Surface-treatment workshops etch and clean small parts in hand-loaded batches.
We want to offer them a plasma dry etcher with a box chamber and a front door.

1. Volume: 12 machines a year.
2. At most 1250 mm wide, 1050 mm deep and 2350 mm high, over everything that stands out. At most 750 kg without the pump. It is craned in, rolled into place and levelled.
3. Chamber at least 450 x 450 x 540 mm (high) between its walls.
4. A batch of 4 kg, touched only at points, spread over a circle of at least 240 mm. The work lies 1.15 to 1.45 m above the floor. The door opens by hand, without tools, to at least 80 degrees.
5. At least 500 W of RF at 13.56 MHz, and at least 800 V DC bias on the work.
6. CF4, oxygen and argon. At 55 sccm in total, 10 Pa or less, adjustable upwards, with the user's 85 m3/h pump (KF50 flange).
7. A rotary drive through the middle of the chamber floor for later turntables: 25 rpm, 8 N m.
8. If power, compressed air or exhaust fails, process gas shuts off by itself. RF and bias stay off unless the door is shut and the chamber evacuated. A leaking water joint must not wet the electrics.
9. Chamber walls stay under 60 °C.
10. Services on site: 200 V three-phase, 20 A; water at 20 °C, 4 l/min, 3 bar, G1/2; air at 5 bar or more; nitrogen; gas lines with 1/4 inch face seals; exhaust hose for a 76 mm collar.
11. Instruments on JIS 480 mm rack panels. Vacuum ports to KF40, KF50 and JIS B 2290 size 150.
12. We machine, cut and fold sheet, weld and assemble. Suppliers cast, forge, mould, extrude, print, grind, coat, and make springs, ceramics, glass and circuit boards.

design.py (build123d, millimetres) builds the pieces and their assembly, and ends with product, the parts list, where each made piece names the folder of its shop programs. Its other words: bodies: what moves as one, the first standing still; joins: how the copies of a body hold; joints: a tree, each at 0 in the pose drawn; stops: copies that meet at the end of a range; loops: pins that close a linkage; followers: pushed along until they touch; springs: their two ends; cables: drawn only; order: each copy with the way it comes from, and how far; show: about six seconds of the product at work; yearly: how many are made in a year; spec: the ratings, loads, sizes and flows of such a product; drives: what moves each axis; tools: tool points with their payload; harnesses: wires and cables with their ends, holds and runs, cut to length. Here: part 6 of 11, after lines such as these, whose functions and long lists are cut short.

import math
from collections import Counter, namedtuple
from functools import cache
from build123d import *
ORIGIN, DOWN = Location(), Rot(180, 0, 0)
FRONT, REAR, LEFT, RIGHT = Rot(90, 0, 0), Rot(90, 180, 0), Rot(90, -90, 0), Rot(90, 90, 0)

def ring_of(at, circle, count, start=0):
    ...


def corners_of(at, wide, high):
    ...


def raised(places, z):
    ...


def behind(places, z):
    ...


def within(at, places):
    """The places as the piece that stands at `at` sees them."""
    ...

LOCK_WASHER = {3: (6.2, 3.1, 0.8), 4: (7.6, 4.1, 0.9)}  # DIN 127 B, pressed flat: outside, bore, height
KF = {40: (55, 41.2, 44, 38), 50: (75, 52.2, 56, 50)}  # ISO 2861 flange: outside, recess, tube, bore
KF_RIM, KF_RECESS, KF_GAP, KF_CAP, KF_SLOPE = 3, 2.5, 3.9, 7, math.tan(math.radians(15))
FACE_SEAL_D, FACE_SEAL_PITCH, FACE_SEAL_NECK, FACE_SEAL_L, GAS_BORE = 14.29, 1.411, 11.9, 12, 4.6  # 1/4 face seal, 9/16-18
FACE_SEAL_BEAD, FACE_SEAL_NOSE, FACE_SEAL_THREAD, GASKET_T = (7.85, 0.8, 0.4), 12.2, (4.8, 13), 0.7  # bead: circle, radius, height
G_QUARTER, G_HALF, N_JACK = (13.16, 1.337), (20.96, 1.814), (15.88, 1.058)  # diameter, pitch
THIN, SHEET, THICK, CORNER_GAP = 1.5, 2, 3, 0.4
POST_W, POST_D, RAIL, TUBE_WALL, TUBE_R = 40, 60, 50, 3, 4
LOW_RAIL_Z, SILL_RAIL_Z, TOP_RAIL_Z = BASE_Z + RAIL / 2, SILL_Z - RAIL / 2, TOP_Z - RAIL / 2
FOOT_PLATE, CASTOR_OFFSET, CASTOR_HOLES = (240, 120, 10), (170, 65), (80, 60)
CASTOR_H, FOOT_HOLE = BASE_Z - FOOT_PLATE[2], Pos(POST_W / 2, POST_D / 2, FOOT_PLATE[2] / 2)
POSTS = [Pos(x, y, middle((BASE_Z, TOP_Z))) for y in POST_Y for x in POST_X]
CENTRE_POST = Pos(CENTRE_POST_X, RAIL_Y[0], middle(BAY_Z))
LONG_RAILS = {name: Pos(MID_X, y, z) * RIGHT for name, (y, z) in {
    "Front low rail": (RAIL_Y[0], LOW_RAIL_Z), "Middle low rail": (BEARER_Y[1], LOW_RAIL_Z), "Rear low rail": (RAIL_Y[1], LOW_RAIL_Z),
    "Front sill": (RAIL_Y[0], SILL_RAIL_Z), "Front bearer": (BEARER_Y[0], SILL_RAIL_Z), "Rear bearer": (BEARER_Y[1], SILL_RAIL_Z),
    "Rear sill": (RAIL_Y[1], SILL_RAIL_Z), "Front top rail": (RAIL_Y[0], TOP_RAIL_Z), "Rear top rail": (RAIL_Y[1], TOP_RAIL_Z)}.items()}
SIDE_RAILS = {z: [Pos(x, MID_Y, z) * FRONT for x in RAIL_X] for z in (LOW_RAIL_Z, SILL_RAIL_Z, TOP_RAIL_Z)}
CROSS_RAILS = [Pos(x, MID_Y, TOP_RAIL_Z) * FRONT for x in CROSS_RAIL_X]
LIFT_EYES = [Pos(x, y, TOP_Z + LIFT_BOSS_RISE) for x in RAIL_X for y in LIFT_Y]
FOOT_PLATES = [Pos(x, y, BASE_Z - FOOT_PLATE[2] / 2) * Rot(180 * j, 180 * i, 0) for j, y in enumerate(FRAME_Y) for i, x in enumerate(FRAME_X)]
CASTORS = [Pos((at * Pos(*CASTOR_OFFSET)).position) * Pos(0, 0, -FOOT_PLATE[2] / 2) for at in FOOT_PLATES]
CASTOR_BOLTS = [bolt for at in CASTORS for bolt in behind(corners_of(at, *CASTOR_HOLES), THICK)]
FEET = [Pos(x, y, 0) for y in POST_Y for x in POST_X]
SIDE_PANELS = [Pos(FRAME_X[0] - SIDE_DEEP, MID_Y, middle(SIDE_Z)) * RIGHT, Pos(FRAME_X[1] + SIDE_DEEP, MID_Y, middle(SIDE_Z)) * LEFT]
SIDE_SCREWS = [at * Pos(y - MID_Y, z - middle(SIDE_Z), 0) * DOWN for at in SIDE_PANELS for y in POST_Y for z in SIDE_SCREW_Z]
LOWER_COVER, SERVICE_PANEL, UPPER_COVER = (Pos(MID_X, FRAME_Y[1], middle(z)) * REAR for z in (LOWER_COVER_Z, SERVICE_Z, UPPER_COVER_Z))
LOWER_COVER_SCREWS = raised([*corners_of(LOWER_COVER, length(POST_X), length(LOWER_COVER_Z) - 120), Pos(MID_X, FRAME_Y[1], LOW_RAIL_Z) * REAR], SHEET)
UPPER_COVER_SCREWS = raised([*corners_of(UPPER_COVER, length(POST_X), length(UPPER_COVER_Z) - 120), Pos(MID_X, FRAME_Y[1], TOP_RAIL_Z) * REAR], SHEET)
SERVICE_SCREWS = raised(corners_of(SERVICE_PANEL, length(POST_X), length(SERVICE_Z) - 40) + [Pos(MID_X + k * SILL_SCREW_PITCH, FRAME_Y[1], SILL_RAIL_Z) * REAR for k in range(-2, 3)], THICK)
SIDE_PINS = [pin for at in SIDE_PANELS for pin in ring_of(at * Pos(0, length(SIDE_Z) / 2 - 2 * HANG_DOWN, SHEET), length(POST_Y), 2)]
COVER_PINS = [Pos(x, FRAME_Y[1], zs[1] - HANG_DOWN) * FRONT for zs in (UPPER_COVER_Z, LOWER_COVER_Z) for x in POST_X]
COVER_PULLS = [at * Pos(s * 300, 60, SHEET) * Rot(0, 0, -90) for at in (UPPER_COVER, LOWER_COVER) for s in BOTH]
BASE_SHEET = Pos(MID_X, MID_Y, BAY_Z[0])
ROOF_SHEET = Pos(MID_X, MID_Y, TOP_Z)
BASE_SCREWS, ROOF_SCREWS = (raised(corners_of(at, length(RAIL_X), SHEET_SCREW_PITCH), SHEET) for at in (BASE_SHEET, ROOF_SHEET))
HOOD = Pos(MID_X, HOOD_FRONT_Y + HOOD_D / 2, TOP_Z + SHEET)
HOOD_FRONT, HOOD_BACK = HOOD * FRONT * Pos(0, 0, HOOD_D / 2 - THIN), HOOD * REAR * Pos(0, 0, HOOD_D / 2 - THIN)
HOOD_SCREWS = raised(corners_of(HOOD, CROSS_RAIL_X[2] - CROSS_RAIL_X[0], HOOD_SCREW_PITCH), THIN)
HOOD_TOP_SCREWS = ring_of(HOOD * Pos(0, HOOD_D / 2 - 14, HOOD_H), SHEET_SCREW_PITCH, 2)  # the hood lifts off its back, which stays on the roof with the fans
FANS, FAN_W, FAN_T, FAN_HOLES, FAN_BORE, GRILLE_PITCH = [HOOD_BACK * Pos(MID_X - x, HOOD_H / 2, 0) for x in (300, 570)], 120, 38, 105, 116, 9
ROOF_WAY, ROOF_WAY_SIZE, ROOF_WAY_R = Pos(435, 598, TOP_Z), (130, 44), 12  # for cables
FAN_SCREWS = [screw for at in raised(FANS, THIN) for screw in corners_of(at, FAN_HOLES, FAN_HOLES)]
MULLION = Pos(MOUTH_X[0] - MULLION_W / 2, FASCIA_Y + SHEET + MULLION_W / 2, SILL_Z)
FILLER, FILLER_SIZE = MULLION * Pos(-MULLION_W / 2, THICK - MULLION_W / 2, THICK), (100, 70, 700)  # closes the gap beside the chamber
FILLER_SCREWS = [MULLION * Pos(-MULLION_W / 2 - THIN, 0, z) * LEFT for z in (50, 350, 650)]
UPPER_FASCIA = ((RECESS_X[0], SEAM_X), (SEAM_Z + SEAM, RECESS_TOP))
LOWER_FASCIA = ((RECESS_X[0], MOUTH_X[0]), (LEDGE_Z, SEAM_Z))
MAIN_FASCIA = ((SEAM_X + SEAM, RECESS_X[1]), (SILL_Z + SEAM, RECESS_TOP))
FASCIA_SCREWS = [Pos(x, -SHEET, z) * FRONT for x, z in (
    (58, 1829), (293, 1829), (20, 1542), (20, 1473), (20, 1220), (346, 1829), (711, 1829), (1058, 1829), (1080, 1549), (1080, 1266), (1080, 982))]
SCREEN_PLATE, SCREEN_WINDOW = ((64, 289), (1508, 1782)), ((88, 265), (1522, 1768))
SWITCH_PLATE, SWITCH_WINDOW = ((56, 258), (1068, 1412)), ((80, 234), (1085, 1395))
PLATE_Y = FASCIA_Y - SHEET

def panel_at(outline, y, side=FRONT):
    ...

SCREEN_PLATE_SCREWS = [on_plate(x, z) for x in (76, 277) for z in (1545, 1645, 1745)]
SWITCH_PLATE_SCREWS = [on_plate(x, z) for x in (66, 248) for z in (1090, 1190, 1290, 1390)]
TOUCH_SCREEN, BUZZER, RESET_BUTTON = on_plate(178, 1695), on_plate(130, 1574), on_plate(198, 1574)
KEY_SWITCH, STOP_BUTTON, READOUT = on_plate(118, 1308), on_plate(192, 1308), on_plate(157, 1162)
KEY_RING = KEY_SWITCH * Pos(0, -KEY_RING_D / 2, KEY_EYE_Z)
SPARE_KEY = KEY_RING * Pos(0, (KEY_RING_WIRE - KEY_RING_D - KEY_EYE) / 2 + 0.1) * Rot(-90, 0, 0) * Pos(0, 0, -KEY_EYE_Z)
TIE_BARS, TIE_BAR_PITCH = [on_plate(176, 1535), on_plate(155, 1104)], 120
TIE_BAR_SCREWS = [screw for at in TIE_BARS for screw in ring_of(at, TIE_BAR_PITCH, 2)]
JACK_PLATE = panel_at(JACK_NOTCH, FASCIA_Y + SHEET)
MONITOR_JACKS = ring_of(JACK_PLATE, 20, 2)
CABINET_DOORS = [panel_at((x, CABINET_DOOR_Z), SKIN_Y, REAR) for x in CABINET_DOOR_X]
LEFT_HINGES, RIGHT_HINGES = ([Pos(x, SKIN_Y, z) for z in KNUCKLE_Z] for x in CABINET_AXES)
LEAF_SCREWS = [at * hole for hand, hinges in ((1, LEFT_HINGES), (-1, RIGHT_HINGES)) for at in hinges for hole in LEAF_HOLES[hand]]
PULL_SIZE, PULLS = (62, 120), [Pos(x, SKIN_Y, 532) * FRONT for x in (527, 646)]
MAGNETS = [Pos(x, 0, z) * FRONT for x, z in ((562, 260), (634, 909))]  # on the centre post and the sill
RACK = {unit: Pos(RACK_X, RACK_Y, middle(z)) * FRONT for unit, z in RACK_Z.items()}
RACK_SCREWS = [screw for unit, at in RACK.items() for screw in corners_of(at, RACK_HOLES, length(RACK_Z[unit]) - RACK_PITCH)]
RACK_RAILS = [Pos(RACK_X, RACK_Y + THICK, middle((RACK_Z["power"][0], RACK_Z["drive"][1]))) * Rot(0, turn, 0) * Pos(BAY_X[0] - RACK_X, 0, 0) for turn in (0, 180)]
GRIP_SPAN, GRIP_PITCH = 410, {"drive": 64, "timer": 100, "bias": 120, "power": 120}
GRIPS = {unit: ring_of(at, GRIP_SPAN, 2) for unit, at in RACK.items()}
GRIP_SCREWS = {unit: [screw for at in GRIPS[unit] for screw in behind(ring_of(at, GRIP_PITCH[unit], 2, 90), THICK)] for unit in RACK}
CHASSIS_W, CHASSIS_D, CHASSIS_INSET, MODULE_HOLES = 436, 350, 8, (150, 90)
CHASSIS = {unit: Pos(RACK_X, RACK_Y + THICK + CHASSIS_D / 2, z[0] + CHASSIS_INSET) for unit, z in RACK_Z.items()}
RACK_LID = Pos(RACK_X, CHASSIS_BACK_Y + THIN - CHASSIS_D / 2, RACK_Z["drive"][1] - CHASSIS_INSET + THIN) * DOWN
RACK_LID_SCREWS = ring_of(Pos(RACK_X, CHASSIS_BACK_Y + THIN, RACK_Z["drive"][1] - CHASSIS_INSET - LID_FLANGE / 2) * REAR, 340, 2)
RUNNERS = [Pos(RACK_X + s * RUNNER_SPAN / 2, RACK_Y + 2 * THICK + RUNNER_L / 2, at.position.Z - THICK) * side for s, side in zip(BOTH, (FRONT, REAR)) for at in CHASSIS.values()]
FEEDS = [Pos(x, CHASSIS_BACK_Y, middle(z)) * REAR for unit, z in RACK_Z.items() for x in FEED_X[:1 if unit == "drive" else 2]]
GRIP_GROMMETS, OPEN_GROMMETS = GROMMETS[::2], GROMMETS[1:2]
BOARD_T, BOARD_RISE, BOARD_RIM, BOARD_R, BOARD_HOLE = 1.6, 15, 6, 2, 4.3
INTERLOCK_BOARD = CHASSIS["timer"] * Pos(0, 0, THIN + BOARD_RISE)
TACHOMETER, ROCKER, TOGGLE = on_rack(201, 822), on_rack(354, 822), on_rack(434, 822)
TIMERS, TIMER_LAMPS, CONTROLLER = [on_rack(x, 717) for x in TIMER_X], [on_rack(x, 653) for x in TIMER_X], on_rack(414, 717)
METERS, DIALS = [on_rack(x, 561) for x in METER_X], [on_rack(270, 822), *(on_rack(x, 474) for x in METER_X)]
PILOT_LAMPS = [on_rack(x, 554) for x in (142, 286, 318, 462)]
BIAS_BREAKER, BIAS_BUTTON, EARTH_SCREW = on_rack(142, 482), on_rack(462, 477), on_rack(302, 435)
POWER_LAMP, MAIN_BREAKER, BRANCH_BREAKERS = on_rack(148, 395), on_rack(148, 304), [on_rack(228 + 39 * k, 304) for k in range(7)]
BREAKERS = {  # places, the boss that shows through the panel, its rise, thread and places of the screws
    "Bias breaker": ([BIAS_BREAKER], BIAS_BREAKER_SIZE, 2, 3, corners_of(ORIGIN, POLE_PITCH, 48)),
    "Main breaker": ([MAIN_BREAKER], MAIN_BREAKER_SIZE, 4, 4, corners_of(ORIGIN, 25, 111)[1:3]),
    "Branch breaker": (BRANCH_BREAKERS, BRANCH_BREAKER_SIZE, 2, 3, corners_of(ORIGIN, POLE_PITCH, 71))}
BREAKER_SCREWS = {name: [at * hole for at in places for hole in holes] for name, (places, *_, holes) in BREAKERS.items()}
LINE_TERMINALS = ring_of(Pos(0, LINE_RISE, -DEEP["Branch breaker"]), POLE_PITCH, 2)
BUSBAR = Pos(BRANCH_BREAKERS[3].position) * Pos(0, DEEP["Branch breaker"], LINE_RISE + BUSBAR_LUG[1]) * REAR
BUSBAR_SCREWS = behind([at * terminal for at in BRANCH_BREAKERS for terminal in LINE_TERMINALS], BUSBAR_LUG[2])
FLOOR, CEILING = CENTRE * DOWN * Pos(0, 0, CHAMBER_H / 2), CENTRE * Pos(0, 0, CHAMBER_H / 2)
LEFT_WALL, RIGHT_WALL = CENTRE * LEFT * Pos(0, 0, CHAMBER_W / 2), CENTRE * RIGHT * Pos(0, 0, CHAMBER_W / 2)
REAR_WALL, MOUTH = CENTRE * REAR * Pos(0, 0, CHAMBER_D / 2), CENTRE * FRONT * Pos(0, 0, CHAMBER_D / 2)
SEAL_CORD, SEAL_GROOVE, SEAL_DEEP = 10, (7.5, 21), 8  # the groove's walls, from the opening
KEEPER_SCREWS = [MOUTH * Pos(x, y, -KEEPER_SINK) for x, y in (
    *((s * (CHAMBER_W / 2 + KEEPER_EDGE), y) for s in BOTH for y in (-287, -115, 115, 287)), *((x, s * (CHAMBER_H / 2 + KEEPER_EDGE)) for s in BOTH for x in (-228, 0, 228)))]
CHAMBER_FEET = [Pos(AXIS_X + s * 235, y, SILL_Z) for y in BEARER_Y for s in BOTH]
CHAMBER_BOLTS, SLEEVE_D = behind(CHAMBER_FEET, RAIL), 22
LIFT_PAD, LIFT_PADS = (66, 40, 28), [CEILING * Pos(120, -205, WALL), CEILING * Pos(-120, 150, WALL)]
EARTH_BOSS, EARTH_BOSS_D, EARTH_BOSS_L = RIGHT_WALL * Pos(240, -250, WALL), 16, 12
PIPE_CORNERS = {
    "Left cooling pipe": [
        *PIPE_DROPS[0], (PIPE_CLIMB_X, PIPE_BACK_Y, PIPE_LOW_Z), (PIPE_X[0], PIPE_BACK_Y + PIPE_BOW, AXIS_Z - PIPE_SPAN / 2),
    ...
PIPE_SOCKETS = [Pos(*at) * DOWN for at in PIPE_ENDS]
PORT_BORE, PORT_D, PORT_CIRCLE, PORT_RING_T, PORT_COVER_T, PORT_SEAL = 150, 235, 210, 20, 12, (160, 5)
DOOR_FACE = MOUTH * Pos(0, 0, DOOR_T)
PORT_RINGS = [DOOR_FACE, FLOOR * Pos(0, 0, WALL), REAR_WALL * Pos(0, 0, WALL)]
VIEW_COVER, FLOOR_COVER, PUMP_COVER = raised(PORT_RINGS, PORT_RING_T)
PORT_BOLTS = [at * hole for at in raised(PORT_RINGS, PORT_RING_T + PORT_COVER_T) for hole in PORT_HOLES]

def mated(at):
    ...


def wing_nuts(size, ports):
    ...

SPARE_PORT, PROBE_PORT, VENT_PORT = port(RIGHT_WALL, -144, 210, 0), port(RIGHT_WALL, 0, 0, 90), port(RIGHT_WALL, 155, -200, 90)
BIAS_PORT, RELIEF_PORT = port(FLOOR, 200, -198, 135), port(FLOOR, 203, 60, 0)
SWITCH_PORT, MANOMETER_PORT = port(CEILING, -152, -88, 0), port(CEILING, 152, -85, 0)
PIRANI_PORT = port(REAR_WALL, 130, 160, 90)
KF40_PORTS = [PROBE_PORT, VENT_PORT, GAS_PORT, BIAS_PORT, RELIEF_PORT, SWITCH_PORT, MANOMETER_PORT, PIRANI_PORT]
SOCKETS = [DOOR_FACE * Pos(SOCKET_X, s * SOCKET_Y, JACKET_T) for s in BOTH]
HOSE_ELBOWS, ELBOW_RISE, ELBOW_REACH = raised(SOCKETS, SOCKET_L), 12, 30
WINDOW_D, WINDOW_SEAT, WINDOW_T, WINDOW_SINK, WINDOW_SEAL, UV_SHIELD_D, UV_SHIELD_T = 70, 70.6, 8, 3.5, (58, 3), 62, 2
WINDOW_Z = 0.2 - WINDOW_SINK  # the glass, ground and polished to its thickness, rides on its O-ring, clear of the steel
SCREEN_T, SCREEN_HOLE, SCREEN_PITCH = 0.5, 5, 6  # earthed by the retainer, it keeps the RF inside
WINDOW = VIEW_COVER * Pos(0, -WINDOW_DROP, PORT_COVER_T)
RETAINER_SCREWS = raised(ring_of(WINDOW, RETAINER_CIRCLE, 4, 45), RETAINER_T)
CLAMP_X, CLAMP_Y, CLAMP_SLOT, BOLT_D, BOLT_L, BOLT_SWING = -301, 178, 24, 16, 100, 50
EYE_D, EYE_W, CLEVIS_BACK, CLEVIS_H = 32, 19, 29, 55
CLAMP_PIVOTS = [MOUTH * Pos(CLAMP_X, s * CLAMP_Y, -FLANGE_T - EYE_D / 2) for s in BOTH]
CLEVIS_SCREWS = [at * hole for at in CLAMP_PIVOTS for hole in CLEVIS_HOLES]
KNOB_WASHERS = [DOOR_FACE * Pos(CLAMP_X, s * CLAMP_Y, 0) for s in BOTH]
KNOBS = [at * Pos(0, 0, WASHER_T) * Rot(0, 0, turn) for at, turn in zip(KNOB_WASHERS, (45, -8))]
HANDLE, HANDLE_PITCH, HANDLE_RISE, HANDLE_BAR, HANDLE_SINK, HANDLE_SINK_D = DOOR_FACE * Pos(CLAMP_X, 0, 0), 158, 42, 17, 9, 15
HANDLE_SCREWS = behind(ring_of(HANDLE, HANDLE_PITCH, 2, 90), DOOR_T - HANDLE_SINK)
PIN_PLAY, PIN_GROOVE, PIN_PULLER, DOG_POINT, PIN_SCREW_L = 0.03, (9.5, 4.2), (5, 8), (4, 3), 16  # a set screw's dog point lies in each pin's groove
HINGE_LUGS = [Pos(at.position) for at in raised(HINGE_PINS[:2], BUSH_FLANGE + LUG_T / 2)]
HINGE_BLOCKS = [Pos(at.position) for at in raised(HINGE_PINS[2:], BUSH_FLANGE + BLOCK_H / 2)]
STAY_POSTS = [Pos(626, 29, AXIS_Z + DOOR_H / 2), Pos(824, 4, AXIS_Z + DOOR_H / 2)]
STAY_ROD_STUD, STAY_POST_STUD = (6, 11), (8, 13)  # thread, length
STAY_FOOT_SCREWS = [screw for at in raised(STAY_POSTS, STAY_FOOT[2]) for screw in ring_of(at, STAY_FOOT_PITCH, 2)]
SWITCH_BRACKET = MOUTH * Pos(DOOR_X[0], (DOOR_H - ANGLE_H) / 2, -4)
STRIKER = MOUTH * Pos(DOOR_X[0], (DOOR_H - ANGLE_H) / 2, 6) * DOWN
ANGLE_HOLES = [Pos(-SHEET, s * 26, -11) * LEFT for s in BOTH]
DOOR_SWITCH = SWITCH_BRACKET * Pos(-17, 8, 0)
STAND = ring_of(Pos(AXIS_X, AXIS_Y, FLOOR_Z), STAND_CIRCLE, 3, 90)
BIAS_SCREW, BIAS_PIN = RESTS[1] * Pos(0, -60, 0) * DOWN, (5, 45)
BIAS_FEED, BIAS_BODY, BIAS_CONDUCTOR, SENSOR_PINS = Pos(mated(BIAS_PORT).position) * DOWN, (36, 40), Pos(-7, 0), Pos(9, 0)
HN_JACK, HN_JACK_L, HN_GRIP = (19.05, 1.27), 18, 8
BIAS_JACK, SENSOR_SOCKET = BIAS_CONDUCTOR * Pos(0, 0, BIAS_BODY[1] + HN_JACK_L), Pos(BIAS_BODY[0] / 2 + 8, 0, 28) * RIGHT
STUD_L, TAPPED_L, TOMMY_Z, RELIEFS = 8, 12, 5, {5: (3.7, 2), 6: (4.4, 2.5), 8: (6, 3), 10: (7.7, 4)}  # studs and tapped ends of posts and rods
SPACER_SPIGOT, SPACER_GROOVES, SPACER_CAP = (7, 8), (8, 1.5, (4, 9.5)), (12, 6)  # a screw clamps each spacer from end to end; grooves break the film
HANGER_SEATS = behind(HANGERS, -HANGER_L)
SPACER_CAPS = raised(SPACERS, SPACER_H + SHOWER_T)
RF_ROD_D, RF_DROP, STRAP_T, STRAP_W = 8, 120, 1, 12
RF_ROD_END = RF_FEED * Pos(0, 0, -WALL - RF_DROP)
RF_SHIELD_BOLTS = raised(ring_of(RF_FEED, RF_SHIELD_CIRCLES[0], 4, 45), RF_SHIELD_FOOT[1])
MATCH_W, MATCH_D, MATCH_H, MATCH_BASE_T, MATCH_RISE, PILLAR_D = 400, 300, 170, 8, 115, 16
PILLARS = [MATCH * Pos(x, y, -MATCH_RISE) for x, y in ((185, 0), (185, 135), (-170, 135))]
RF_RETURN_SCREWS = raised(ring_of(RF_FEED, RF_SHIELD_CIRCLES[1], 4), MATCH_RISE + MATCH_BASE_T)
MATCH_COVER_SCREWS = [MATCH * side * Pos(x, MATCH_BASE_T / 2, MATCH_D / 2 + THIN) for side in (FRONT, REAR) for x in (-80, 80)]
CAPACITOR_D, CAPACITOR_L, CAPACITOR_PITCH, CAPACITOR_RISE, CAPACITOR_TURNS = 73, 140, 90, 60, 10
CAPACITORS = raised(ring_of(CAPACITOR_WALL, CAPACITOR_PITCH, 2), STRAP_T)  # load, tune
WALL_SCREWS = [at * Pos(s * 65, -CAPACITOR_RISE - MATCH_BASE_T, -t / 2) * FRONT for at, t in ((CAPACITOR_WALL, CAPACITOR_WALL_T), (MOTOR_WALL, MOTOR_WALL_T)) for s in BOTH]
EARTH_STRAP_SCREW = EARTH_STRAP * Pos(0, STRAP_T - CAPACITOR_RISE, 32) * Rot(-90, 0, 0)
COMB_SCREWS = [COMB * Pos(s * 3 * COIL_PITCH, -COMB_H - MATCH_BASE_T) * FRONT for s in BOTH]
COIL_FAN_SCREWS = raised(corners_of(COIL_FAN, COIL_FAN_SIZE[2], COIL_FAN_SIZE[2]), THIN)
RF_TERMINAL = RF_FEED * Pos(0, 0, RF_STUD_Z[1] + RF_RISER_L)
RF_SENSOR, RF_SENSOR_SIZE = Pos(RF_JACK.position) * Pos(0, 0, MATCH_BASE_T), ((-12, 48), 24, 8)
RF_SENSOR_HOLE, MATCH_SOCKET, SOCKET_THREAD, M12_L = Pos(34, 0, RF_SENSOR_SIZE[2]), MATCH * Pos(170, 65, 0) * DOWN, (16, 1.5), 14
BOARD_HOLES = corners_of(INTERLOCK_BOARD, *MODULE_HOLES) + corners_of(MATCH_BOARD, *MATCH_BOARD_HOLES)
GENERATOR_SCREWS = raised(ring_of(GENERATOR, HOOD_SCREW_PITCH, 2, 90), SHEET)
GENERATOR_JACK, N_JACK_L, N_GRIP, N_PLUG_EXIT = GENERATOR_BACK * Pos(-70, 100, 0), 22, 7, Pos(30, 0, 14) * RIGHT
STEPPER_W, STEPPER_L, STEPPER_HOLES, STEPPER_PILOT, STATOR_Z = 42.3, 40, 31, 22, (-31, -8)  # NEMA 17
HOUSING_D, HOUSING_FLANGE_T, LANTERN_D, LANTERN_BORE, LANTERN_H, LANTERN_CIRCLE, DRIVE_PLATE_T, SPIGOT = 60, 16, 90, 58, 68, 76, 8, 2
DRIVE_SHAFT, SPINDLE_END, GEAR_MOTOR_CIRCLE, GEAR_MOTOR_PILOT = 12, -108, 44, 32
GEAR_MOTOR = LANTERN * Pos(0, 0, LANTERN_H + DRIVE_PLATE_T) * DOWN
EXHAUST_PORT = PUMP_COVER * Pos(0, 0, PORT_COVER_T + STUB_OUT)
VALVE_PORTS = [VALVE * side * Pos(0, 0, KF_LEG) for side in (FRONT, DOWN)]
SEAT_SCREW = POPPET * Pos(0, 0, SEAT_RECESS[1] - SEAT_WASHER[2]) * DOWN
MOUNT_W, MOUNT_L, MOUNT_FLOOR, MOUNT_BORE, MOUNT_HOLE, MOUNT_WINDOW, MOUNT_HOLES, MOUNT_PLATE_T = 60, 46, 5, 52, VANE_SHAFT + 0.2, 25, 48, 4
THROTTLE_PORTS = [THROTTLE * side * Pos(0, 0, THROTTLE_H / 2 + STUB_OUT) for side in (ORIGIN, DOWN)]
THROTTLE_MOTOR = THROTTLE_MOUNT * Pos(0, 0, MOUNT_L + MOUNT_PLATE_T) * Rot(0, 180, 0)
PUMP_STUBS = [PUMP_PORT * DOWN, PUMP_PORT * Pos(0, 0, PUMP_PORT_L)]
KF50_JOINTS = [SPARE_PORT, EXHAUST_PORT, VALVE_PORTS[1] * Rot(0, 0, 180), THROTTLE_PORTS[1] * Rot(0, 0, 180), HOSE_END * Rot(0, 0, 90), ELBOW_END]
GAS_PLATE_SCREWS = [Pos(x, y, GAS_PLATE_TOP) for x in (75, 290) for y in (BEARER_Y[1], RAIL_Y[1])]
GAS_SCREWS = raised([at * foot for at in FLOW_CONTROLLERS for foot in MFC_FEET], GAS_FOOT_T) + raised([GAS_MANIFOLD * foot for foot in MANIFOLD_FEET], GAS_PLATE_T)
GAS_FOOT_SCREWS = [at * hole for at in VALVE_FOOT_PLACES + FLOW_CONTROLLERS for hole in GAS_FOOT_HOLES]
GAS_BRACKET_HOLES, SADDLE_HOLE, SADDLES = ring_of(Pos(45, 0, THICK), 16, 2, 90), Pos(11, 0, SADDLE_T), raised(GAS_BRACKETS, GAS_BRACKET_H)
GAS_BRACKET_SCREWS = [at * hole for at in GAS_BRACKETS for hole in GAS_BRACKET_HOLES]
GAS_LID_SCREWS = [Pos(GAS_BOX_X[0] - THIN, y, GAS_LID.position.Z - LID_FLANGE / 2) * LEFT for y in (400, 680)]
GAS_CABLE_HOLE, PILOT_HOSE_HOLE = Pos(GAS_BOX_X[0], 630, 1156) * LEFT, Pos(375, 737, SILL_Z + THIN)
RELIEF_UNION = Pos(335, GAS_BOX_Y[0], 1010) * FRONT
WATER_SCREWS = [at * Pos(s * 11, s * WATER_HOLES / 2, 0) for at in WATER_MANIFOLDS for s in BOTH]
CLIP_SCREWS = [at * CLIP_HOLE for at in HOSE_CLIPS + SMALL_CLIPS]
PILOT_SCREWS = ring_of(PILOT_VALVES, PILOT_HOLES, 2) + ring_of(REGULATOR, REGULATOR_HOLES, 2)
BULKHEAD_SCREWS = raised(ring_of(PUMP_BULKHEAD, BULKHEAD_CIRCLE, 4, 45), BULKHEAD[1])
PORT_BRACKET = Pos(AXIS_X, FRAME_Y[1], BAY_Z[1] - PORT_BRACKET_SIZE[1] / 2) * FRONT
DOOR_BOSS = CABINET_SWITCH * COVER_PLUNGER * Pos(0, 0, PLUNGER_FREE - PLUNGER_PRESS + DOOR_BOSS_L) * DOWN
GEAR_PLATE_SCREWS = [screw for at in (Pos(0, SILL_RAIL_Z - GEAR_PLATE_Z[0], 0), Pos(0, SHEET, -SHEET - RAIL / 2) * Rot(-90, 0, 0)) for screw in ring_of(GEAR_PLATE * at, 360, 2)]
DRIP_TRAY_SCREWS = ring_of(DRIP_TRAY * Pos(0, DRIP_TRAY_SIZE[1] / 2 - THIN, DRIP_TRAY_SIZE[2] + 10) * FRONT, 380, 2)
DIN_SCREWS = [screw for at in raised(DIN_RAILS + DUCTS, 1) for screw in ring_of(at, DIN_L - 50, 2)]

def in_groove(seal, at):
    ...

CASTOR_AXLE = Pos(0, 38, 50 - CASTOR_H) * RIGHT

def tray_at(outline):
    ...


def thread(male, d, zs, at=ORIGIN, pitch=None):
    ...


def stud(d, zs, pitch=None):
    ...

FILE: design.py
def tapped(places, d, depth, pitch=None):
    return [thread(False, d, (0, -depth), at, pitch) for at in places]


def face_seals(ends):
    return [thread(True, FACE_SEAL_D, FACE_SEAL_THREAD, at, FACE_SEAL_PITCH) for at in ends]


def n_thread(at):
    return [thread(True, N_JACK[0], (N_JACK_L - 10, N_JACK_L), at, N_JACK[1])]


def made(stock, threads=()):
    return {"material": stock[0], "finish": stock[1], **({"threads": threads} if threads else {})}


def bought(name, stock=None, grams=None, threads=()):
    words = {"material": stock and stock[0], "finish": stock and stock[1], "grams": grams, "threads": threads}
    return {"bought": name, **{word: value for word, value in words.items() if value}}


def bought_breaker(name, kind, stock, grams, terminals=()):
    places, _, _, d, holes = BREAKERS[name]
    return places, bought(kind, stock, grams, tapped(raised(holes, -THICK), d, 8) + tapped(behind(terminals, 0), 4, 8))


def plastic(colour):
    return "PC", f"{colour} plastic"


PAINT = "#d3d9cb paint"
FRAME_STEEL, PANEL_STEEL, BLACK_STEEL, ZINC_STEEL = ("mild steel S235", PAINT), ("steel DC01", PAINT), ("mild steel S235", "blackened steel"), ("mild steel S235", "zinc steel")
STAINLESS, POLISHED, GAS_STEEL = ("stainless steel 304", "stainless"), ("stainless steel 304", "polished stainless"), ("stainless steel 316L", "stainless")
ALUMINIUM, SHEET_ALUMINIUM, COPPER = ("aluminium 6061-T6", "aluminium"), ("aluminium 5052-H32", "aluminium"), ("copper", "copper")
BRASS, CHROME, CERAMIC = ("brass C360", "brass"), ("brass C360", "chrome"), ("ceramic machinable", "white ceramic")
HARD_STEEL, SPRING_STEEL, AGED_STEEL = ("hardened steel, 60 HRC", "ground steel"), ("spring steel", "blackened steel"), ("stainless steel 17-4PH", "stainless")
FKM, RUBBER, DUCT_PVC, PEEK = ("rubber FKM", "black rubber"), ("rubber EPDM", "black rubber"), ("PVC", "grey plastic"), ("PEEK", "#c8b896 plastic")
BLACK, GREY, NYLON, CASED = plastic("black"), plastic("light grey"), ("PA6", "black plastic"), ("aluminium sheet and electronics", "grey paint")

# Bought units that come in several parts
CASTOR_UNIT = "heavy swivel castor, top plate 100 x 85, 100 x 40 nylon, 128 high, 500 kg"
LEFT_HINGE_UNIT, RIGHT_HINGE_UNIT = (f"lift-off cabinet hinge 125 x 12, {hand} hand, flag for welding" for hand in ("left", "right"))
TOUCH_UNIT = "touch panel 5.7 inch, cut-out 159 x 135, 24 V 7 W"
READOUT_UNIT = "vacuum gauge readout 96 x 48, 24 V 5 W"
STOP_UNIT = "emergency stop button 22 mm, 40 mm head, twist release, 2 NC"
KEY_UNIT = "panel key switch 22 mm, 2 positions, maintained, 1 NO"
TACHO_UNIT = "digital tachometer 72 x 36, 24 V 2 W"
TIMER_UNIT = "digital preset timer 72 x 72, 24 V 3 W"
CONTROLLER_UNIT = "panel temperature controller 48 x 48, two type K inputs, relay output 3 A, 24 V"
METER_UNIT = "moving-coil panel meter 100 x 80, 1 mA"
GEAR_MOTOR_UNIT = "planetary gear motor 56 mm, 24 V 45 W, 30 rpm, 10 N m, encoder"
STEPPER_UNIT = "NEMA stepper motor 17, 42 x 40, D shaft 5, 0.42 N m"
MATCH_MOTOR_UNIT = f"{STEPPER_UNIT}, with a 15-turn position potentiometer 10k on its rear shaft"
CYLINDER_UNIT = "compact air cylinder 50 x 25, through rod, inside thread M10, with reed switch and 4 mm fitting"
CAPACITOR_UNIT = "variable vacuum capacitor 25 to 1000 pF 5 kV, 73 x 140"
GAS_VALVE_UNIT = "gas diaphragm valve 1/4 face seal, air to open"
MFC_UNIT = "mass flow controller 1/4 face seal, 0.1 slm, 28.5 wide"
GLAND_UNIT = "face seal gland and nut 1/4, tube 6.35, 28 long"
DOOR_SWITCH_UNIT = "plunger limit switch, M12 bush, 1 NC 1 NO, 24 V"
COVER_SWITCH_UNIT = "limit switch 31 wide, plunger, 2 NO, 240 V 3 A"
KF40_CLAMP_UNIT, KF50_CLAMP_UNIT = (f"two-jaw flange clamp KF{size}, ISO 2861, with swing bolt and wing nut" for size in KF)
KF40_RING_UNIT, KF50_RING_UNIT = (f"centering ring KF{size}, stainless with FKM O-ring" for size in KF)
DOG_SCREW = bought("socket set screw with dog point M6 x 16, DIN 915", ("alloy steel 42CrMo4", "blackened steel"), 2.4, stud(6, (0, DOG_POINT[1] + 1 - PIN_SCREW_L)))

# Standard parts that serve in several places: for each, its uses and their places
SHARED = {
    "Cover screw": {"Rear cover screw": UPPER_COVER_SCREWS + LOWER_COVER_SCREWS, "Service panel screw": SERVICE_SCREWS, "Base screw": BASE_SCREWS,
                    "Roof screw": ROOF_SCREWS + GENERATOR_SCREWS, "Hood screw": HOOD_SCREWS + HOOD_TOP_SCREWS, "Fascia screw": FASCIA_SCREWS, "Rack lid screw": RACK_LID_SCREWS,
                    "Gas plate screw": GAS_PLATE_SCREWS + GAS_LID_SCREWS, "Service screw": WATER_SCREWS + PILOT_SCREWS, "Electrical plate screw": GEAR_PLATE_SCREWS},
    "Front screw": {"Plate screw": SCREEN_PLATE_SCREWS + SWITCH_PLATE_SCREWS, "Rack screw": RACK_SCREWS},
    "Pan screw M3x8": {"Tie bar screw": TIE_BAR_SCREWS, "Bias earth screw": [EARTH_SCREW], "Breaker screw": BREAKER_SCREWS["Bias breaker"] + BREAKER_SCREWS["Branch breaker"],
                       "Angle screw": [at * hole for at in (SWITCH_BRACKET, STRIKER) for hole in ANGLE_HOLES], "Match cover screw": MATCH_COVER_SCREWS,
                       "Throttle motor screw": raised(corners_of(THROTTLE_MOTOR, STEPPER_HOLES, STEPPER_HOLES), MOUNT_PLATE_T)},
    "Pan screw M4x8": {"Module screw": [screw for at in CHASSIS.values() for screw in corners_of(at * DOWN, *MODULE_HOLES)], "Board screw": raised(BOARD_HOLES, BOARD_T),
                       "Gas foot screw": raised(GAS_FOOT_SCREWS, LOCK_WASHER[4][2]), "Busbar screw": BUSBAR_SCREWS, "Rail screw": DIN_SCREWS + DRIP_TRAY_SCREWS,
                       "Saddle screw": [at * SADDLE_HOLE for at in SADDLES], "Strap screw": [EARTH_STRAP_SCREW, RF_TERMINAL * Pos(0, 0, STRAP_T)]},
    "Pan screw M4x10": {"Fan screw": FAN_SCREWS, "Grip screw": [screw for unit in RACK for screw in GRIP_SCREWS[unit]], "Main breaker screw": BREAKER_SCREWS["Main breaker"],
                        "Coil fan screw": COIL_FAN_SCREWS, "Gas bracket screw": GAS_BRACKET_SCREWS, "Clip screw": CLIP_SCREWS, "Stay foot screw": STAY_FOOT_SCREWS},
    "Sunk screw M4x8": {"Gas screw": GAS_SCREWS, "Leaf screw": LEAF_SCREWS},
    "Vented screw": {"Electrode screw": behind([RF_ROD_END], STRAP_T), "Seat screw": raised([SEAT_SCREW], LOCK_WASHER[4][2]), "Bias screw": [BIAS_SCREW]},
    "Cap screw M4x16": {"RF return screw": RF_RETURN_SCREWS, "Wall screw": WALL_SCREWS + COMB_SCREWS, "RF sensor screw": [RF_SENSOR * RF_SENSOR_HOLE],
                        "Standoff screw": behind(BOARD_HOLES[4:], BOARD_RISE + MATCH_BASE_T)},
    "Cap screw M5x16": {"RF shield bolt": RF_SHIELD_BOLTS, "Gear motor screw": raised(ring_of(GEAR_MOTOR, GEAR_MOTOR_CIRCLE, 4, 45), DRIVE_PLATE_T + SPIGOT),
                        "Pillar screw": raised(PILLARS, MATCH_RISE + MATCH_BASE_T), "Pump port screw": BULKHEAD_SCREWS},
    "Pin set screw": {"Lug set screw": [at * FRONT * Pos(0, 0, PIN_GROOVE[0] / 2 + PIN_SCREW_L) for at in HINGE_LUGS],
                      "Block set screw": [at * RIGHT * Pos(0, 0, PIN_GROOVE[0] / 2 + PIN_SCREW_L) for at in HINGE_BLOCKS]},
    "Lock washer M4": {"Spacer washer": raised(SPACER_CAPS, SPACER_CAP[1]), "Seat lock washer": [SEAT_SCREW], "Gas foot washer": GAS_FOOT_SCREWS},
    "Panel nut M8": {"Jack nut": behind(MONITOR_JACKS, SHEET), "Panel nut": behind([TOGGLE, *DIALS, *PILOT_LAMPS, BIAS_BUTTON], THICK)},
    "Panel nut M12": {"Door switch nut": [DOOR_SWITCH], "Capacitor nut": raised(CAPACITORS, CAPACITOR_L + STRAP_T)},
    "Panel nut M16": {"Buzzer nut": behind([BUZZER], SHEET), "Relief union nut": behind([RELIEF_UNION], THIN)},
}


def shared(name):
    return sum(SHARED[name].values(), [])


PARTS = {
    # Frame
    "Front left post": ([POSTS[0]], made(FRAME_STEEL)),
    "Front right post": ([POSTS[1]], made(FRAME_STEEL)),
    "Rear left post": ([POSTS[2]], made(FRAME_STEEL)),
    "Rear right post": ([POSTS[3]], made(FRAME_STEEL)),
    "Centre post": ([CENTRE_POST], made(FRAME_STEEL)),
    **{name: ([at], made(FRAME_STEEL)) for name, at in LONG_RAILS.items()},
    "Low side rail": (SIDE_RAILS[LOW_RAIL_Z], made(FRAME_STEEL)),
    "Middle side rail": (SIDE_RAILS[SILL_RAIL_Z], made(FRAME_STEEL)),
    "Top side rail": (SIDE_RAILS[TOP_RAIL_Z], made(FRAME_STEEL)),
    "Cross rail": (CROSS_RAILS, made(FRAME_STEEL)),
    "Port bracket": ([PORT_BRACKET], made(FRAME_STEEL)),
    "Rack rail": (RACK_RAILS, made(PANEL_STEEL)),
    "Rack runner": (RUNNERS, made(FRAME_STEEL)),
    "Lifting boss": (LIFT_EYES, made(FRAME_STEEL)),
    "Bearer sleeve": (raised(CHAMBER_FEET, -RAIL), made(FRAME_STEEL)),
    "Mullion": ([MULLION], made(FRAME_STEEL)),

    "Foot plate": (FOOT_PLATES, made(FRAME_STEEL, tapped([FOOT_HOLE], 16, FOOT_PLATE[2]))),
    "Castor fork": (CASTORS, bought(CASTOR_UNIT, ZINC_STEEL, 950)),
    "Castor wheel": ([at * CASTOR_AXLE for at in CASTORS], bought(CASTOR_UNIT, ("PA6", "white plastic"), 250)),
    "Castor bolt": (CASTOR_BOLTS, bought("ISO4017 M8x12")),
    "Levelling foot": (FEET, bought("levelling foot M16 x 125, base 80, rubber pad, 800 kg", ZINC_STEEL, 320, stud(16, (39, 165)))),
    "Foot nut": (behind(FEET, -CASTOR_H), bought("ISO4032 M16")),
    "Eye bolt": ([at * Rot(0, 0, 90 * k) for k, at in enumerate(LIFT_EYES)], bought("eye bolt DIN580 M16, 700 kg, steel C15E, zinc-plated", ZINC_STEEL, 280, stud(16, (0, -27)))),
    # Panels: the teeth under the serrated heads cut through the paint and earth each panel; the heads are drawn plain
    "Side panel": (SIDE_PANELS, made(PANEL_STEEL)),
    "Panel boss": (behind(SIDE_SCREWS, SHEET), made(FRAME_STEEL)),
    "Side pin": (SIDE_PINS, made(FRAME_STEEL)),
    "Side panel screw": (SIDE_SCREWS, bought("ISO7045 M5x25 serrated")),
    "Upper rear cover": ([UPPER_COVER], made(PANEL_STEEL)),
    "Lower rear cover": ([LOWER_COVER], made(PANEL_STEEL)),
    "Cover pin": (COVER_PINS, made(FRAME_STEEL)),
    "Cover pull": (COVER_PULLS, bought("snap-in flush pull 62 x 120, for 2 mm sheet", ("ABS", "#6b7174 plastic"), 35)),
    "Cover screw": (shared("Cover screw"), bought("ISO7045 M5x12 serrated")),
    "Service panel": ([SERVICE_PANEL], made(PANEL_STEEL)),
    "Base sheet": ([BASE_SHEET], made(PANEL_STEEL)),
    "Roof sheet": ([ROOF_SHEET], made(PANEL_STEEL)),
    "Edge trim": ([ROOF_WAY], bought("rubber edge trim for 2 mm sheet, 330 long", RUBBER, 8)),
    "Hood": ([HOOD], made(PANEL_STEEL)),
    "Hood front": ([HOOD_FRONT], made(PANEL_STEEL)),
    "Hood back": ([HOOD_BACK], made(PANEL_STEEL)),
    "Fan": (FANS, bought("axial fan 120 x 120 x 38, 24 V, 185 m3/h, 7 W, M4 inserts", BLACK, 300, tapped(corners_of(ORIGIN, FAN_HOLES, FAN_HOLES), 4, 12))),
    "Pan screw M4x10": (shared("Pan screw M4x10"), bought("ISO7045 M4x10")),
    "Upper fascia": ([tray_at(UPPER_FASCIA)], made(PANEL_STEEL)),
    "Lower fascia": ([tray_at(LOWER_FASCIA)], made(PANEL_STEEL)),
    "Main fascia": ([tray_at(MAIN_FASCIA)], made(PANEL_STEEL)),
    "Upper border": ([panel_at(UPPER_FASCIA, 0)], made(PANEL_STEEL)),
    "Lower border": ([panel_at(LOWER_FASCIA, 0)], made(PANEL_STEEL)),
    "Main border": ([panel_at(MAIN_FASCIA, 0)], made(PANEL_STEEL)),
    "Filler panel": ([FILLER], made(PANEL_STEEL)),
    "Filler screw": (FILLER_SCREWS, bought("ISO7045 M4x8 serrated")),
    "Clinch nut": (behind(SCREEN_PLATE_SCREWS + SWITCH_PLATE_SCREWS, 2 * SHEET) + behind(HOOD_TOP_SCREWS + GAS_LID_SCREWS + RACK_LID_SCREWS, 2 * THIN), bought("CLINCH M5")),
    # Cabinet doors
    "Left cabinet door": ([CABINET_DOORS[0]], made(PANEL_STEEL)),
    "Right cabinet door": ([CABINET_DOORS[1]], made(PANEL_STEEL)),
    "Door boss": ([DOOR_BOSS], made(FRAME_STEEL)),
    "Flush pull": ([PULLS[0], PULLS[1] * Rot(0, 0, 180)], bought("snap-in flush pull 62 x 120", ("ABS", "#6b7174 plastic"), 35)),
    "Left hinge foot": (LEFT_HINGES, bought(LEFT_HINGE_UNIT, BLACK_STEEL, 115)),
    "Left hinge flag": (LEFT_HINGES, bought(LEFT_HINGE_UNIT, BLACK_STEEL, 65)),
    "Right hinge foot": (RIGHT_HINGES, bought(RIGHT_HINGE_UNIT, BLACK_STEEL, 115)),
    "Right hinge flag": (RIGHT_HINGES, bought(RIGHT_HINGE_UNIT, BLACK_STEEL, 65)),
    "Sunk screw M4x8": (shared("Sunk screw M4x8"), bought("ISO10642 M4x8")),
    "Door magnet": (MAGNETS, bought("pot magnet 13 x 15.5 with M4 stud, 30 N", ZINC_STEEL, 16, stud(4, (0, -8)))),
    # Control plates
    "Screen plate": ([panel_at(SCREEN_PLATE, PLATE_Y)], made(PANEL_STEEL)),
    "Switch plate": ([panel_at(SWITCH_PLATE, PLATE_Y)], made(PANEL_STEEL)),
    "Front screw": (shared("Front screw"), bought("ISO7045 M5x10 serrated")),
    "Tie bar": (raised(TIE_BARS, -SHEET), made(ALUMINIUM)),
    "Pan screw M3x8": (shared("Pan screw M3x8"), bought("ISO7045 M3x8")),
    "Jack plate": ([JACK_PLATE], made(("steel DC01", "#4a4038 paint"))),
    "Monitor jack": (MONITOR_JACKS, bought("coaxial panel jack, M8 bush", CHROME, 8, stud(8, (0, -10), 0.75))),
    "Panel nut M8": (shared("Panel nut M8"), bought("panel nut M8 x 0.75", CHROME, 1, tapped([DOWN], 8, 2, 0.75))),
    "Touch panel": ([TOUCH_SCREEN], bought(TOUCH_UNIT, plastic("#a3a3a3"), 800)),
    "Touch screen": ([TOUCH_SCREEN], bought(TOUCH_UNIT, plastic("#5e4c1e"), 50)),
    "Buzzer": ([BUZZER], bought("panel buzzer 16 mm, 24 V 0.5 W", plastic("#2f6f9f"), 12, stud(16, (0, -12), 1))),
    "Panel nut M16": (shared("Panel nut M16"), bought("panel nut M16 x 1", CHROME, 3, tapped([DOWN], 16, 3, 1))),
    "Reset button": ([RESET_BUTTON], bought("snap-in lit push button 24 x 18, red, 24 V", plastic("#6e1c24"), 12)),
    "Vacuum readout": ([READOUT], bought(READOUT_UNIT, plastic("#a3a3a3"), 280)),
    "Readout display": ([READOUT], bought(READOUT_UNIT, plastic("#5b5d62"), 5)),
    "Stop button barrel": ([STOP_BUTTON], bought(STOP_UNIT, BLACK, 14, stud(22, (-0.5, -13), 1.5))),
    "Stop button head": ([STOP_BUTTON], bought(STOP_UNIT, plastic("red"), 14)),
    "Stop button nut": ([STOP_BUTTON], bought(STOP_UNIT, GREY, 4, tapped([Pos(0, 0, -SHEET)], 22, 6, 1.5))),
    "Stop button contacts": ([STOP_BUTTON], bought(STOP_UNIT, GREY, 28)),
    "Key switch barrel": ([KEY_SWITCH], bought(KEY_UNIT, BLACK, 12, stud(22, (-2, -12), 1.5))),
    "Key": ([KEY_SWITCH * Rot(0, 0, 45)], bought(KEY_UNIT, CHROME, 24)),
    "Key ring": ([KEY_RING], bought("split key ring 20 x 1.2", ("spring steel", "chrome"), 0.6)),
    "Spare key": ([SPARE_KEY], bought("spare key for the panel key switch", CHROME, 9)),
    "Key switch nut": ([KEY_SWITCH], bought(KEY_UNIT, GREY, 2.5, tapped([Pos(0, 0, -SHEET)], 22, 5, 1.5))),
    "Key switch contacts": ([KEY_SWITCH], bought(KEY_UNIT, GREY, 20)),
    # Rack units
    "Drive panel": ([RACK["drive"]], made(PANEL_STEEL)),
    "Timer panel": ([RACK["timer"]], made(PANEL_STEEL)),
    "Bias panel": ([RACK["bias"]], made(PANEL_STEEL)),
    "Power panel": ([RACK["power"]], made(PANEL_STEEL)),
    "Drive chassis": ([CHASSIS["drive"]], made(PANEL_STEEL)),
    "Timer chassis": ([CHASSIS["timer"]], made(PANEL_STEEL)),
    "Tall chassis": ([CHASSIS["bias"], CHASSIS["power"]], made(PANEL_STEEL)),
    "Rack lid": ([RACK_LID], made(PANEL_STEEL)),
    "Feed block": (FEEDS, bought("snap-in feed-through header, 14-way, 6 mm2 41 A", plastic("green"), 65)),
    "Feed plug": (FEEDS, bought("latching terminal plug, 14-way, 6 mm2 41 A", plastic("green"), 45)),
    "Grommet": ([*OPEN_GROMMETS, GAS_CABLE_HOLE, PILOT_HOSE_HOLE], bought("rubber grommet, hole 20, bore 15, sheet 1.5", RUBBER, 2)),
    "Grip grommet": (GRIP_GROMMETS, bought("strain-relief rubber grommet, hole 20, cable 6 to 8, sheet 1.5", RUBBER, 3)),
    "Short grip": (GRIPS["drive"], bought("rack handle, 64 centres, M4", CHROME, 90, tapped(ring_of(DOWN, GRIP_PITCH["drive"], 2, 90), 4, 10))),
    "Middle grip": (GRIPS["timer"], bought("rack handle, 100 centres, M4", CHROME, 115, tapped(ring_of(DOWN, GRIP_PITCH["timer"], 2, 90), 4, 10))),
    "Long grip": (GRIPS["bias"] + GRIPS["power"], bought("rack handle, 120 centres, M4", CHROME, 130, tapped(ring_of(DOWN, GRIP_PITCH["bias"], 2, 90), 4, 10))),
    "Tachometer": ([TACHOMETER], bought(TACHO_UNIT, BLACK, 110)),
    "Tachometer display": ([TACHOMETER], bought(TACHO_UNIT, plastic("#3a1820"), 3)),
    "Dial": (DIALS, bought("ten-turn potentiometer 10k with counting dial 24 mm", ("aluminium", "dark grey anodised"), 45, stud(8, (0, -10), 0.75))),
    "Direction switch": ([ROCKER], bought("snap-in twin rocker switch 24 x 25, 6 A", BLACK, 12)),
    "Toggle switch": ([TOGGLE], bought("toggle switch M8, on-off, 6 A", BRASS, 10, stud(8, (0, -10), 0.75))),
    "Timer": (TIMERS, bought(TIMER_UNIT, plastic("#27476e"), 240)),
    "Timer display": (TIMERS, bought(TIMER_UNIT, plastic("#6e1c24"), 3)),
    "Timer lamp": (TIMER_LAMPS, bought("snap-in indicator lamp 24 x 18, red LED, 24 V", plastic("#8a1420"), 10)),
    "Temperature controller": ([CONTROLLER], bought(CONTROLLER_UNIT, BLACK, 130)),
    "Controller display": ([CONTROLLER], bought(CONTROLLER_UNIT, plastic("#33282f"), 3)),
    "Bias meter": (METERS, bought(METER_UNIT, BLACK, 170)),
    "Meter dial": (METERS, bought(METER_UNIT, plastic("white"), 10)),
    "Pilot lamp": (PILOT_LAMPS, bought("panel indicator lamp 8 mm, LED, 24 V", BLACK, 5, stud(8, (0, -10), 0.75))),
    "Bias button": ([BIAS_BUTTON], bought("panel push button M8, momentary, 1 A", BLACK, 8, stud(8, (0, -10), 0.75))),
    "Bias breaker": bought_breaker("Bias breaker", "panel circuit breaker, 2-pole, 10 A 250 V, M3 inserts", BLACK, 110),
    "Power lamp": ([POWER_LAMP], bought("snap-in indicator lamp 24 x 18, green LED, 230 V", plastic("#0f5a38"), 10)),
    "Main breaker": bought_breaker("Main breaker", "earth-leakage breaker, 3-pole, 20 A 30 mA, flush mounting, M4 inserts", plastic("#1d2c4d"), 600),
    "Branch breaker": bought_breaker("Branch breaker", "panel circuit breaker, 2-pole, 10 A 250 V, 38 x 60, M3 inserts, M4 terminals", BLACK, 140, LINE_TERMINALS),
    "Busbar": ([BUSBAR], bought("insulated comb busbar, three-phase, 14 lugs, 10 mm2 63 A, with two feed terminals", GREY, 190)),
    "Speed controller": ([CHASSIS["drive"] * Pos(0, 0, THIN)], bought("dc motor speed controller 24 V 5 A, encoder input", CASED, 450, tapped(corners_of(DOWN, *MODULE_HOLES), 4, 10))),
    "Bias supply": ([CHASSIS["bias"] * Pos(0, 0, THIN)], bought("high-voltage supply module, 200 V in, 1 kV 1 A out, with fan", CASED, 7000, tapped(corners_of(DOWN, *MODULE_HOLES), 4, 10))),
    "Mains filter": ([CHASSIS["power"] * Pos(0, 0, THIN)], bought("three-phase mains filter 250 V 20 A", CASED, 1500, tapped(corners_of(DOWN, *MODULE_HOLES), 4, 10))),
    "Pan screw M4x8": (shared("Pan screw M4x8"), bought("ISO7045 M4x8")),
    "Interlock board": ([INTERLOCK_BOARD], made(("FR4", "green"))),
    "Board standoff": (raised(BOARD_HOLES, -BOARD_RISE), bought("hexagon standoff M4 x 15, tapped through", BRASS, 4, tapped([DOWN], 4, BOARD_RISE))),
    # Chamber
    "Chamber floor": ([FLOOR], made(STAINLESS, tapped(within(FLOOR, STAND), 5, STUD_L + 2))),
    "Chamber roof": ([CEILING], made(STAINLESS, tapped(within(CEILING, PILLARS + HANGER_SEATS), 5, STUD_L + 2))),
    "Left wall": ([LEFT_WALL], made(STAINLESS)),
    "Right wall": ([RIGHT_WALL], made(STAINLESS)),
    "Rear wall": ([REAR_WALL], made(STAINLESS)),
    "Chamber flange": ([MOUTH], made(STAINLESS, tapped(within(MOUTH, STAY_POSTS[:1]), STAY_POST_STUD[0], TAPPED_L))),
    "Chamber foot": (CHAMBER_FEET, made(STAINLESS)),
    "Chamber bolt": (CHAMBER_BOLTS, bought("ISO4017 M10x70")),
    "Lifting pad": (LIFT_PADS, made(STAINLESS)),
    "Earth boss": ([EARTH_BOSS], made(STAINLESS)),
    **{name: ([ORIGIN], made(STAINLESS)) for name in PIPE_CORNERS},
    "Pipe socket": (PIPE_SOCKETS, made(STAINLESS)),
    "Door seal": ([MOUTH * Pos(0, 0, SEAL_CORD / 2 - SEAL_DEEP)], bought("O-ring 720 x 10, FKM", FKM, 330)),
    "Seal keeper": ([MOUTH], made(STAINLESS)),
    "Keeper screw": (KEEPER_SCREWS, bought("ISO10642 M3x8 vented", STAINLESS)),
    "Port ring": (PORT_RINGS, made(STAINLESS)),
    "Port seal": ([in_groove(PORT_SEAL, at) for at in raised(PORT_RINGS, PORT_RING_T)], bought("ORING 160x5", FKM)),
    "Port bolt": (PORT_BOLTS, bought("ISO4017 M10x25", STAINLESS)),
    "Exhaust cover": ([PUMP_COVER], made(STAINLESS)),
    "KF40 stub": (KF40_PORTS, made(STAINLESS)),
    "KF50 stub": ([SPARE_PORT, EXHAUST_PORT, *VALVE_PORTS, *THROTTLE_PORTS, *PUMP_STUBS], made(STAINLESS)),
    "KF40 ring": (raised(KF40_PORTS, KF_GAP / 2), bought(KF40_RING_UNIT, STAINLESS, 6)),
    "KF40 seal": (raised(KF40_PORTS, KF_GAP / 2), bought(KF40_RING_UNIT, FKM, 5.4)),
    "KF40 clamp jaw": ([at * side for at in raised(KF40_PORTS, KF_GAP / 2) for side in (ORIGIN, DOWN)], bought(KF40_CLAMP_UNIT, ALUMINIUM, 33)),
    "KF40 clamp bolt": (wing_nuts(40, KF40_PORTS), bought(KF40_CLAMP_UNIT, ZINC_STEEL, 9, stud(6, (-4, 16)))),
    "KF40 clamp nut": (wing_nuts(40, KF40_PORTS), bought(KF40_CLAMP_UNIT, ZINC_STEEL, 5, tapped([DOWN], 6, 8))),
    "KF50 ring": (raised(KF50_JOINTS, KF_GAP / 2), bought(KF50_RING_UNIT, STAINLESS, 17.9)),
    "KF50 seal": (raised(KF50_JOINTS, KF_GAP / 2), bought(KF50_RING_UNIT, FKM, 6.9)),
    "KF50 clamp jaw": ([at * side for at in raised(KF50_JOINTS, KF_GAP / 2) for side in (ORIGIN, DOWN)], bought(KF50_CLAMP_UNIT, ALUMINIUM, 42)),
    "KF50 clamp bolt": (wing_nuts(50, KF50_JOINTS), bought(KF50_CLAMP_UNIT, ZINC_STEEL, 9, stud(6, (-4, 16)))),
    "KF50 clamp nut": (wing_nuts(50, KF50_JOINTS), bought(KF50_CLAMP_UNIT, ZINC_STEEL, 5, tapped([DOWN], 6, 8))),
    "Relief valve": ([mated(RELIEF_PORT)], bought("spring relief valve KF40, vacuum-tight, opens 3 kPa above its 8 mm outlet", STAINLESS, 230)),
    "KF50 blank": ([mated(SPARE_PORT)], bought("KF blank flange KF50, stainless", STAINLESS, 148)),
    "Capacitance gauge": ([mated(MANOMETER_PORT)], bought("capacitance gauge KF40, 1 mbar, 24 V 1 W", STAINLESS, 400)),
    "Pirani gauge": ([mated(PIRANI_PORT)], bought("vacuum gauge KF40, Pirani, 24 V 1 W", STAINLESS, 200)),
    "Vacuum switch": ([mated(SWITCH_PORT)], bought("vacuum switch KF40, 36 kPa, 24 V", STAINLESS, 220)),
    "Vent valve": ([mated(VENT_PORT)], bought("solenoid vent valve KF40, normally shut, 24 V 4 W, 1.2 mm seat, 6 mm nitrogen inlet", STAINLESS, 350)),
    "Thermocouple": ([mated(PROBE_PORT)], bought("thermocouple feedthrough KF40, type K, 3 mm sheath", STAINLESS, 140)),
    "Bias feedthrough": ([BIAS_FEED], bought("coaxial vacuum feedthrough KF40, HN jack 5 kV 7 A, with a type K pair", STAINLESS, 190, [thread(True, HN_JACK[0], (-10, 0), BIAS_JACK, HN_JACK[1])])),
    "Bias filter": ([BIAS_FEED * BIAS_JACK], bought("RF blocking filter 13.56 MHz, 2 kV 1.5 A, choke and bypass capacitor in an earthed case, HN plug to SHV jack", ALUMINIUM, 130,
                                                   tapped([ORIGIN], HN_JACK[0], HN_GRIP, HN_JACK[1]))),
    # Chamber door
    "Door": ([MOUTH], made(POLISHED, tapped(within(MOUTH, STAY_POSTS[1:]), STAY_POST_STUD[0], TAPPED_L))),
    "Water jacket": ([DOOR_FACE], made(POLISHED)),
    "Water socket": (SOCKETS, made(POLISHED)),
    "Hose elbow": (HOSE_ELBOWS, bought("elbow tube fitting R1/4, 8 mm tube, brass", BRASS, 55, stud(G_QUARTER[0], (0, -10), G_QUARTER[1]))),
    "Viewport cover": ([VIEW_COVER], made(STAINLESS)),
    "Window seal": ([in_groove(WINDOW_SEAL, WINDOW * Pos(0, 0, -WINDOW_SINK))], bought("ORING 58x3", FKM)),
    "Window": ([WINDOW * Pos(0, 0, WINDOW_Z)], made(("quartz glass", "clear"))),
    "Window screen": ([WINDOW * Pos(0, 0, WINDOW_Z + WINDOW_T)], made(STAINLESS)),
    "UV shield": ([WINDOW * Pos(0, 0, WINDOW_Z + WINDOW_T + SCREEN_T)], made(("acrylic", "#14100f plastic"))),
    "Window retainer": ([WINDOW], made(STAINLESS)),
    "Retainer screw": (RETAINER_SCREWS, bought("ISO10642 M4x16", STAINLESS)),
    "Door handle": ([HANDLE], bought("bow handle 17 mm, 158 centres, M8", ("aluminium", "black paint"), 130, tapped(ring_of(DOWN, HANDLE_PITCH, 2, 90), 8, 16))),
    "Handle screw": (HANDLE_SCREWS, bought("ISO4762 M8x25", STAINLESS)),
    "Clevis": (CLAMP_PIVOTS, made(BLACK_STEEL)),
    "Clevis pin": ([at * Rot(-90, 0, 0) * Pos(0, 0, -CLEVIS_H / 2) for at in CLAMP_PIVOTS], bought("ISO2338 16x55")),
    "Clevis screw": (CLEVIS_SCREWS, bought("ISO4762 M5x50", STAINLESS)),
    "Swing bolt": (CLAMP_PIVOTS, bought("swing bolt DIN 444 B M16 x 100, A2", STAINLESS, 220, stud(BOLT_D, (BOLT_L, BOLT_L - 44)))),
    "Cross knob": (KNOBS, bought("cross knob 100, M16 blind brass bush, DIN 6335", ("PA6", "#25252b plastic"), 190, tapped([DOWN], BOLT_D, 40))),
    "Knob washer": (KNOB_WASHERS, made(("PA6 cast", "white plastic"))),
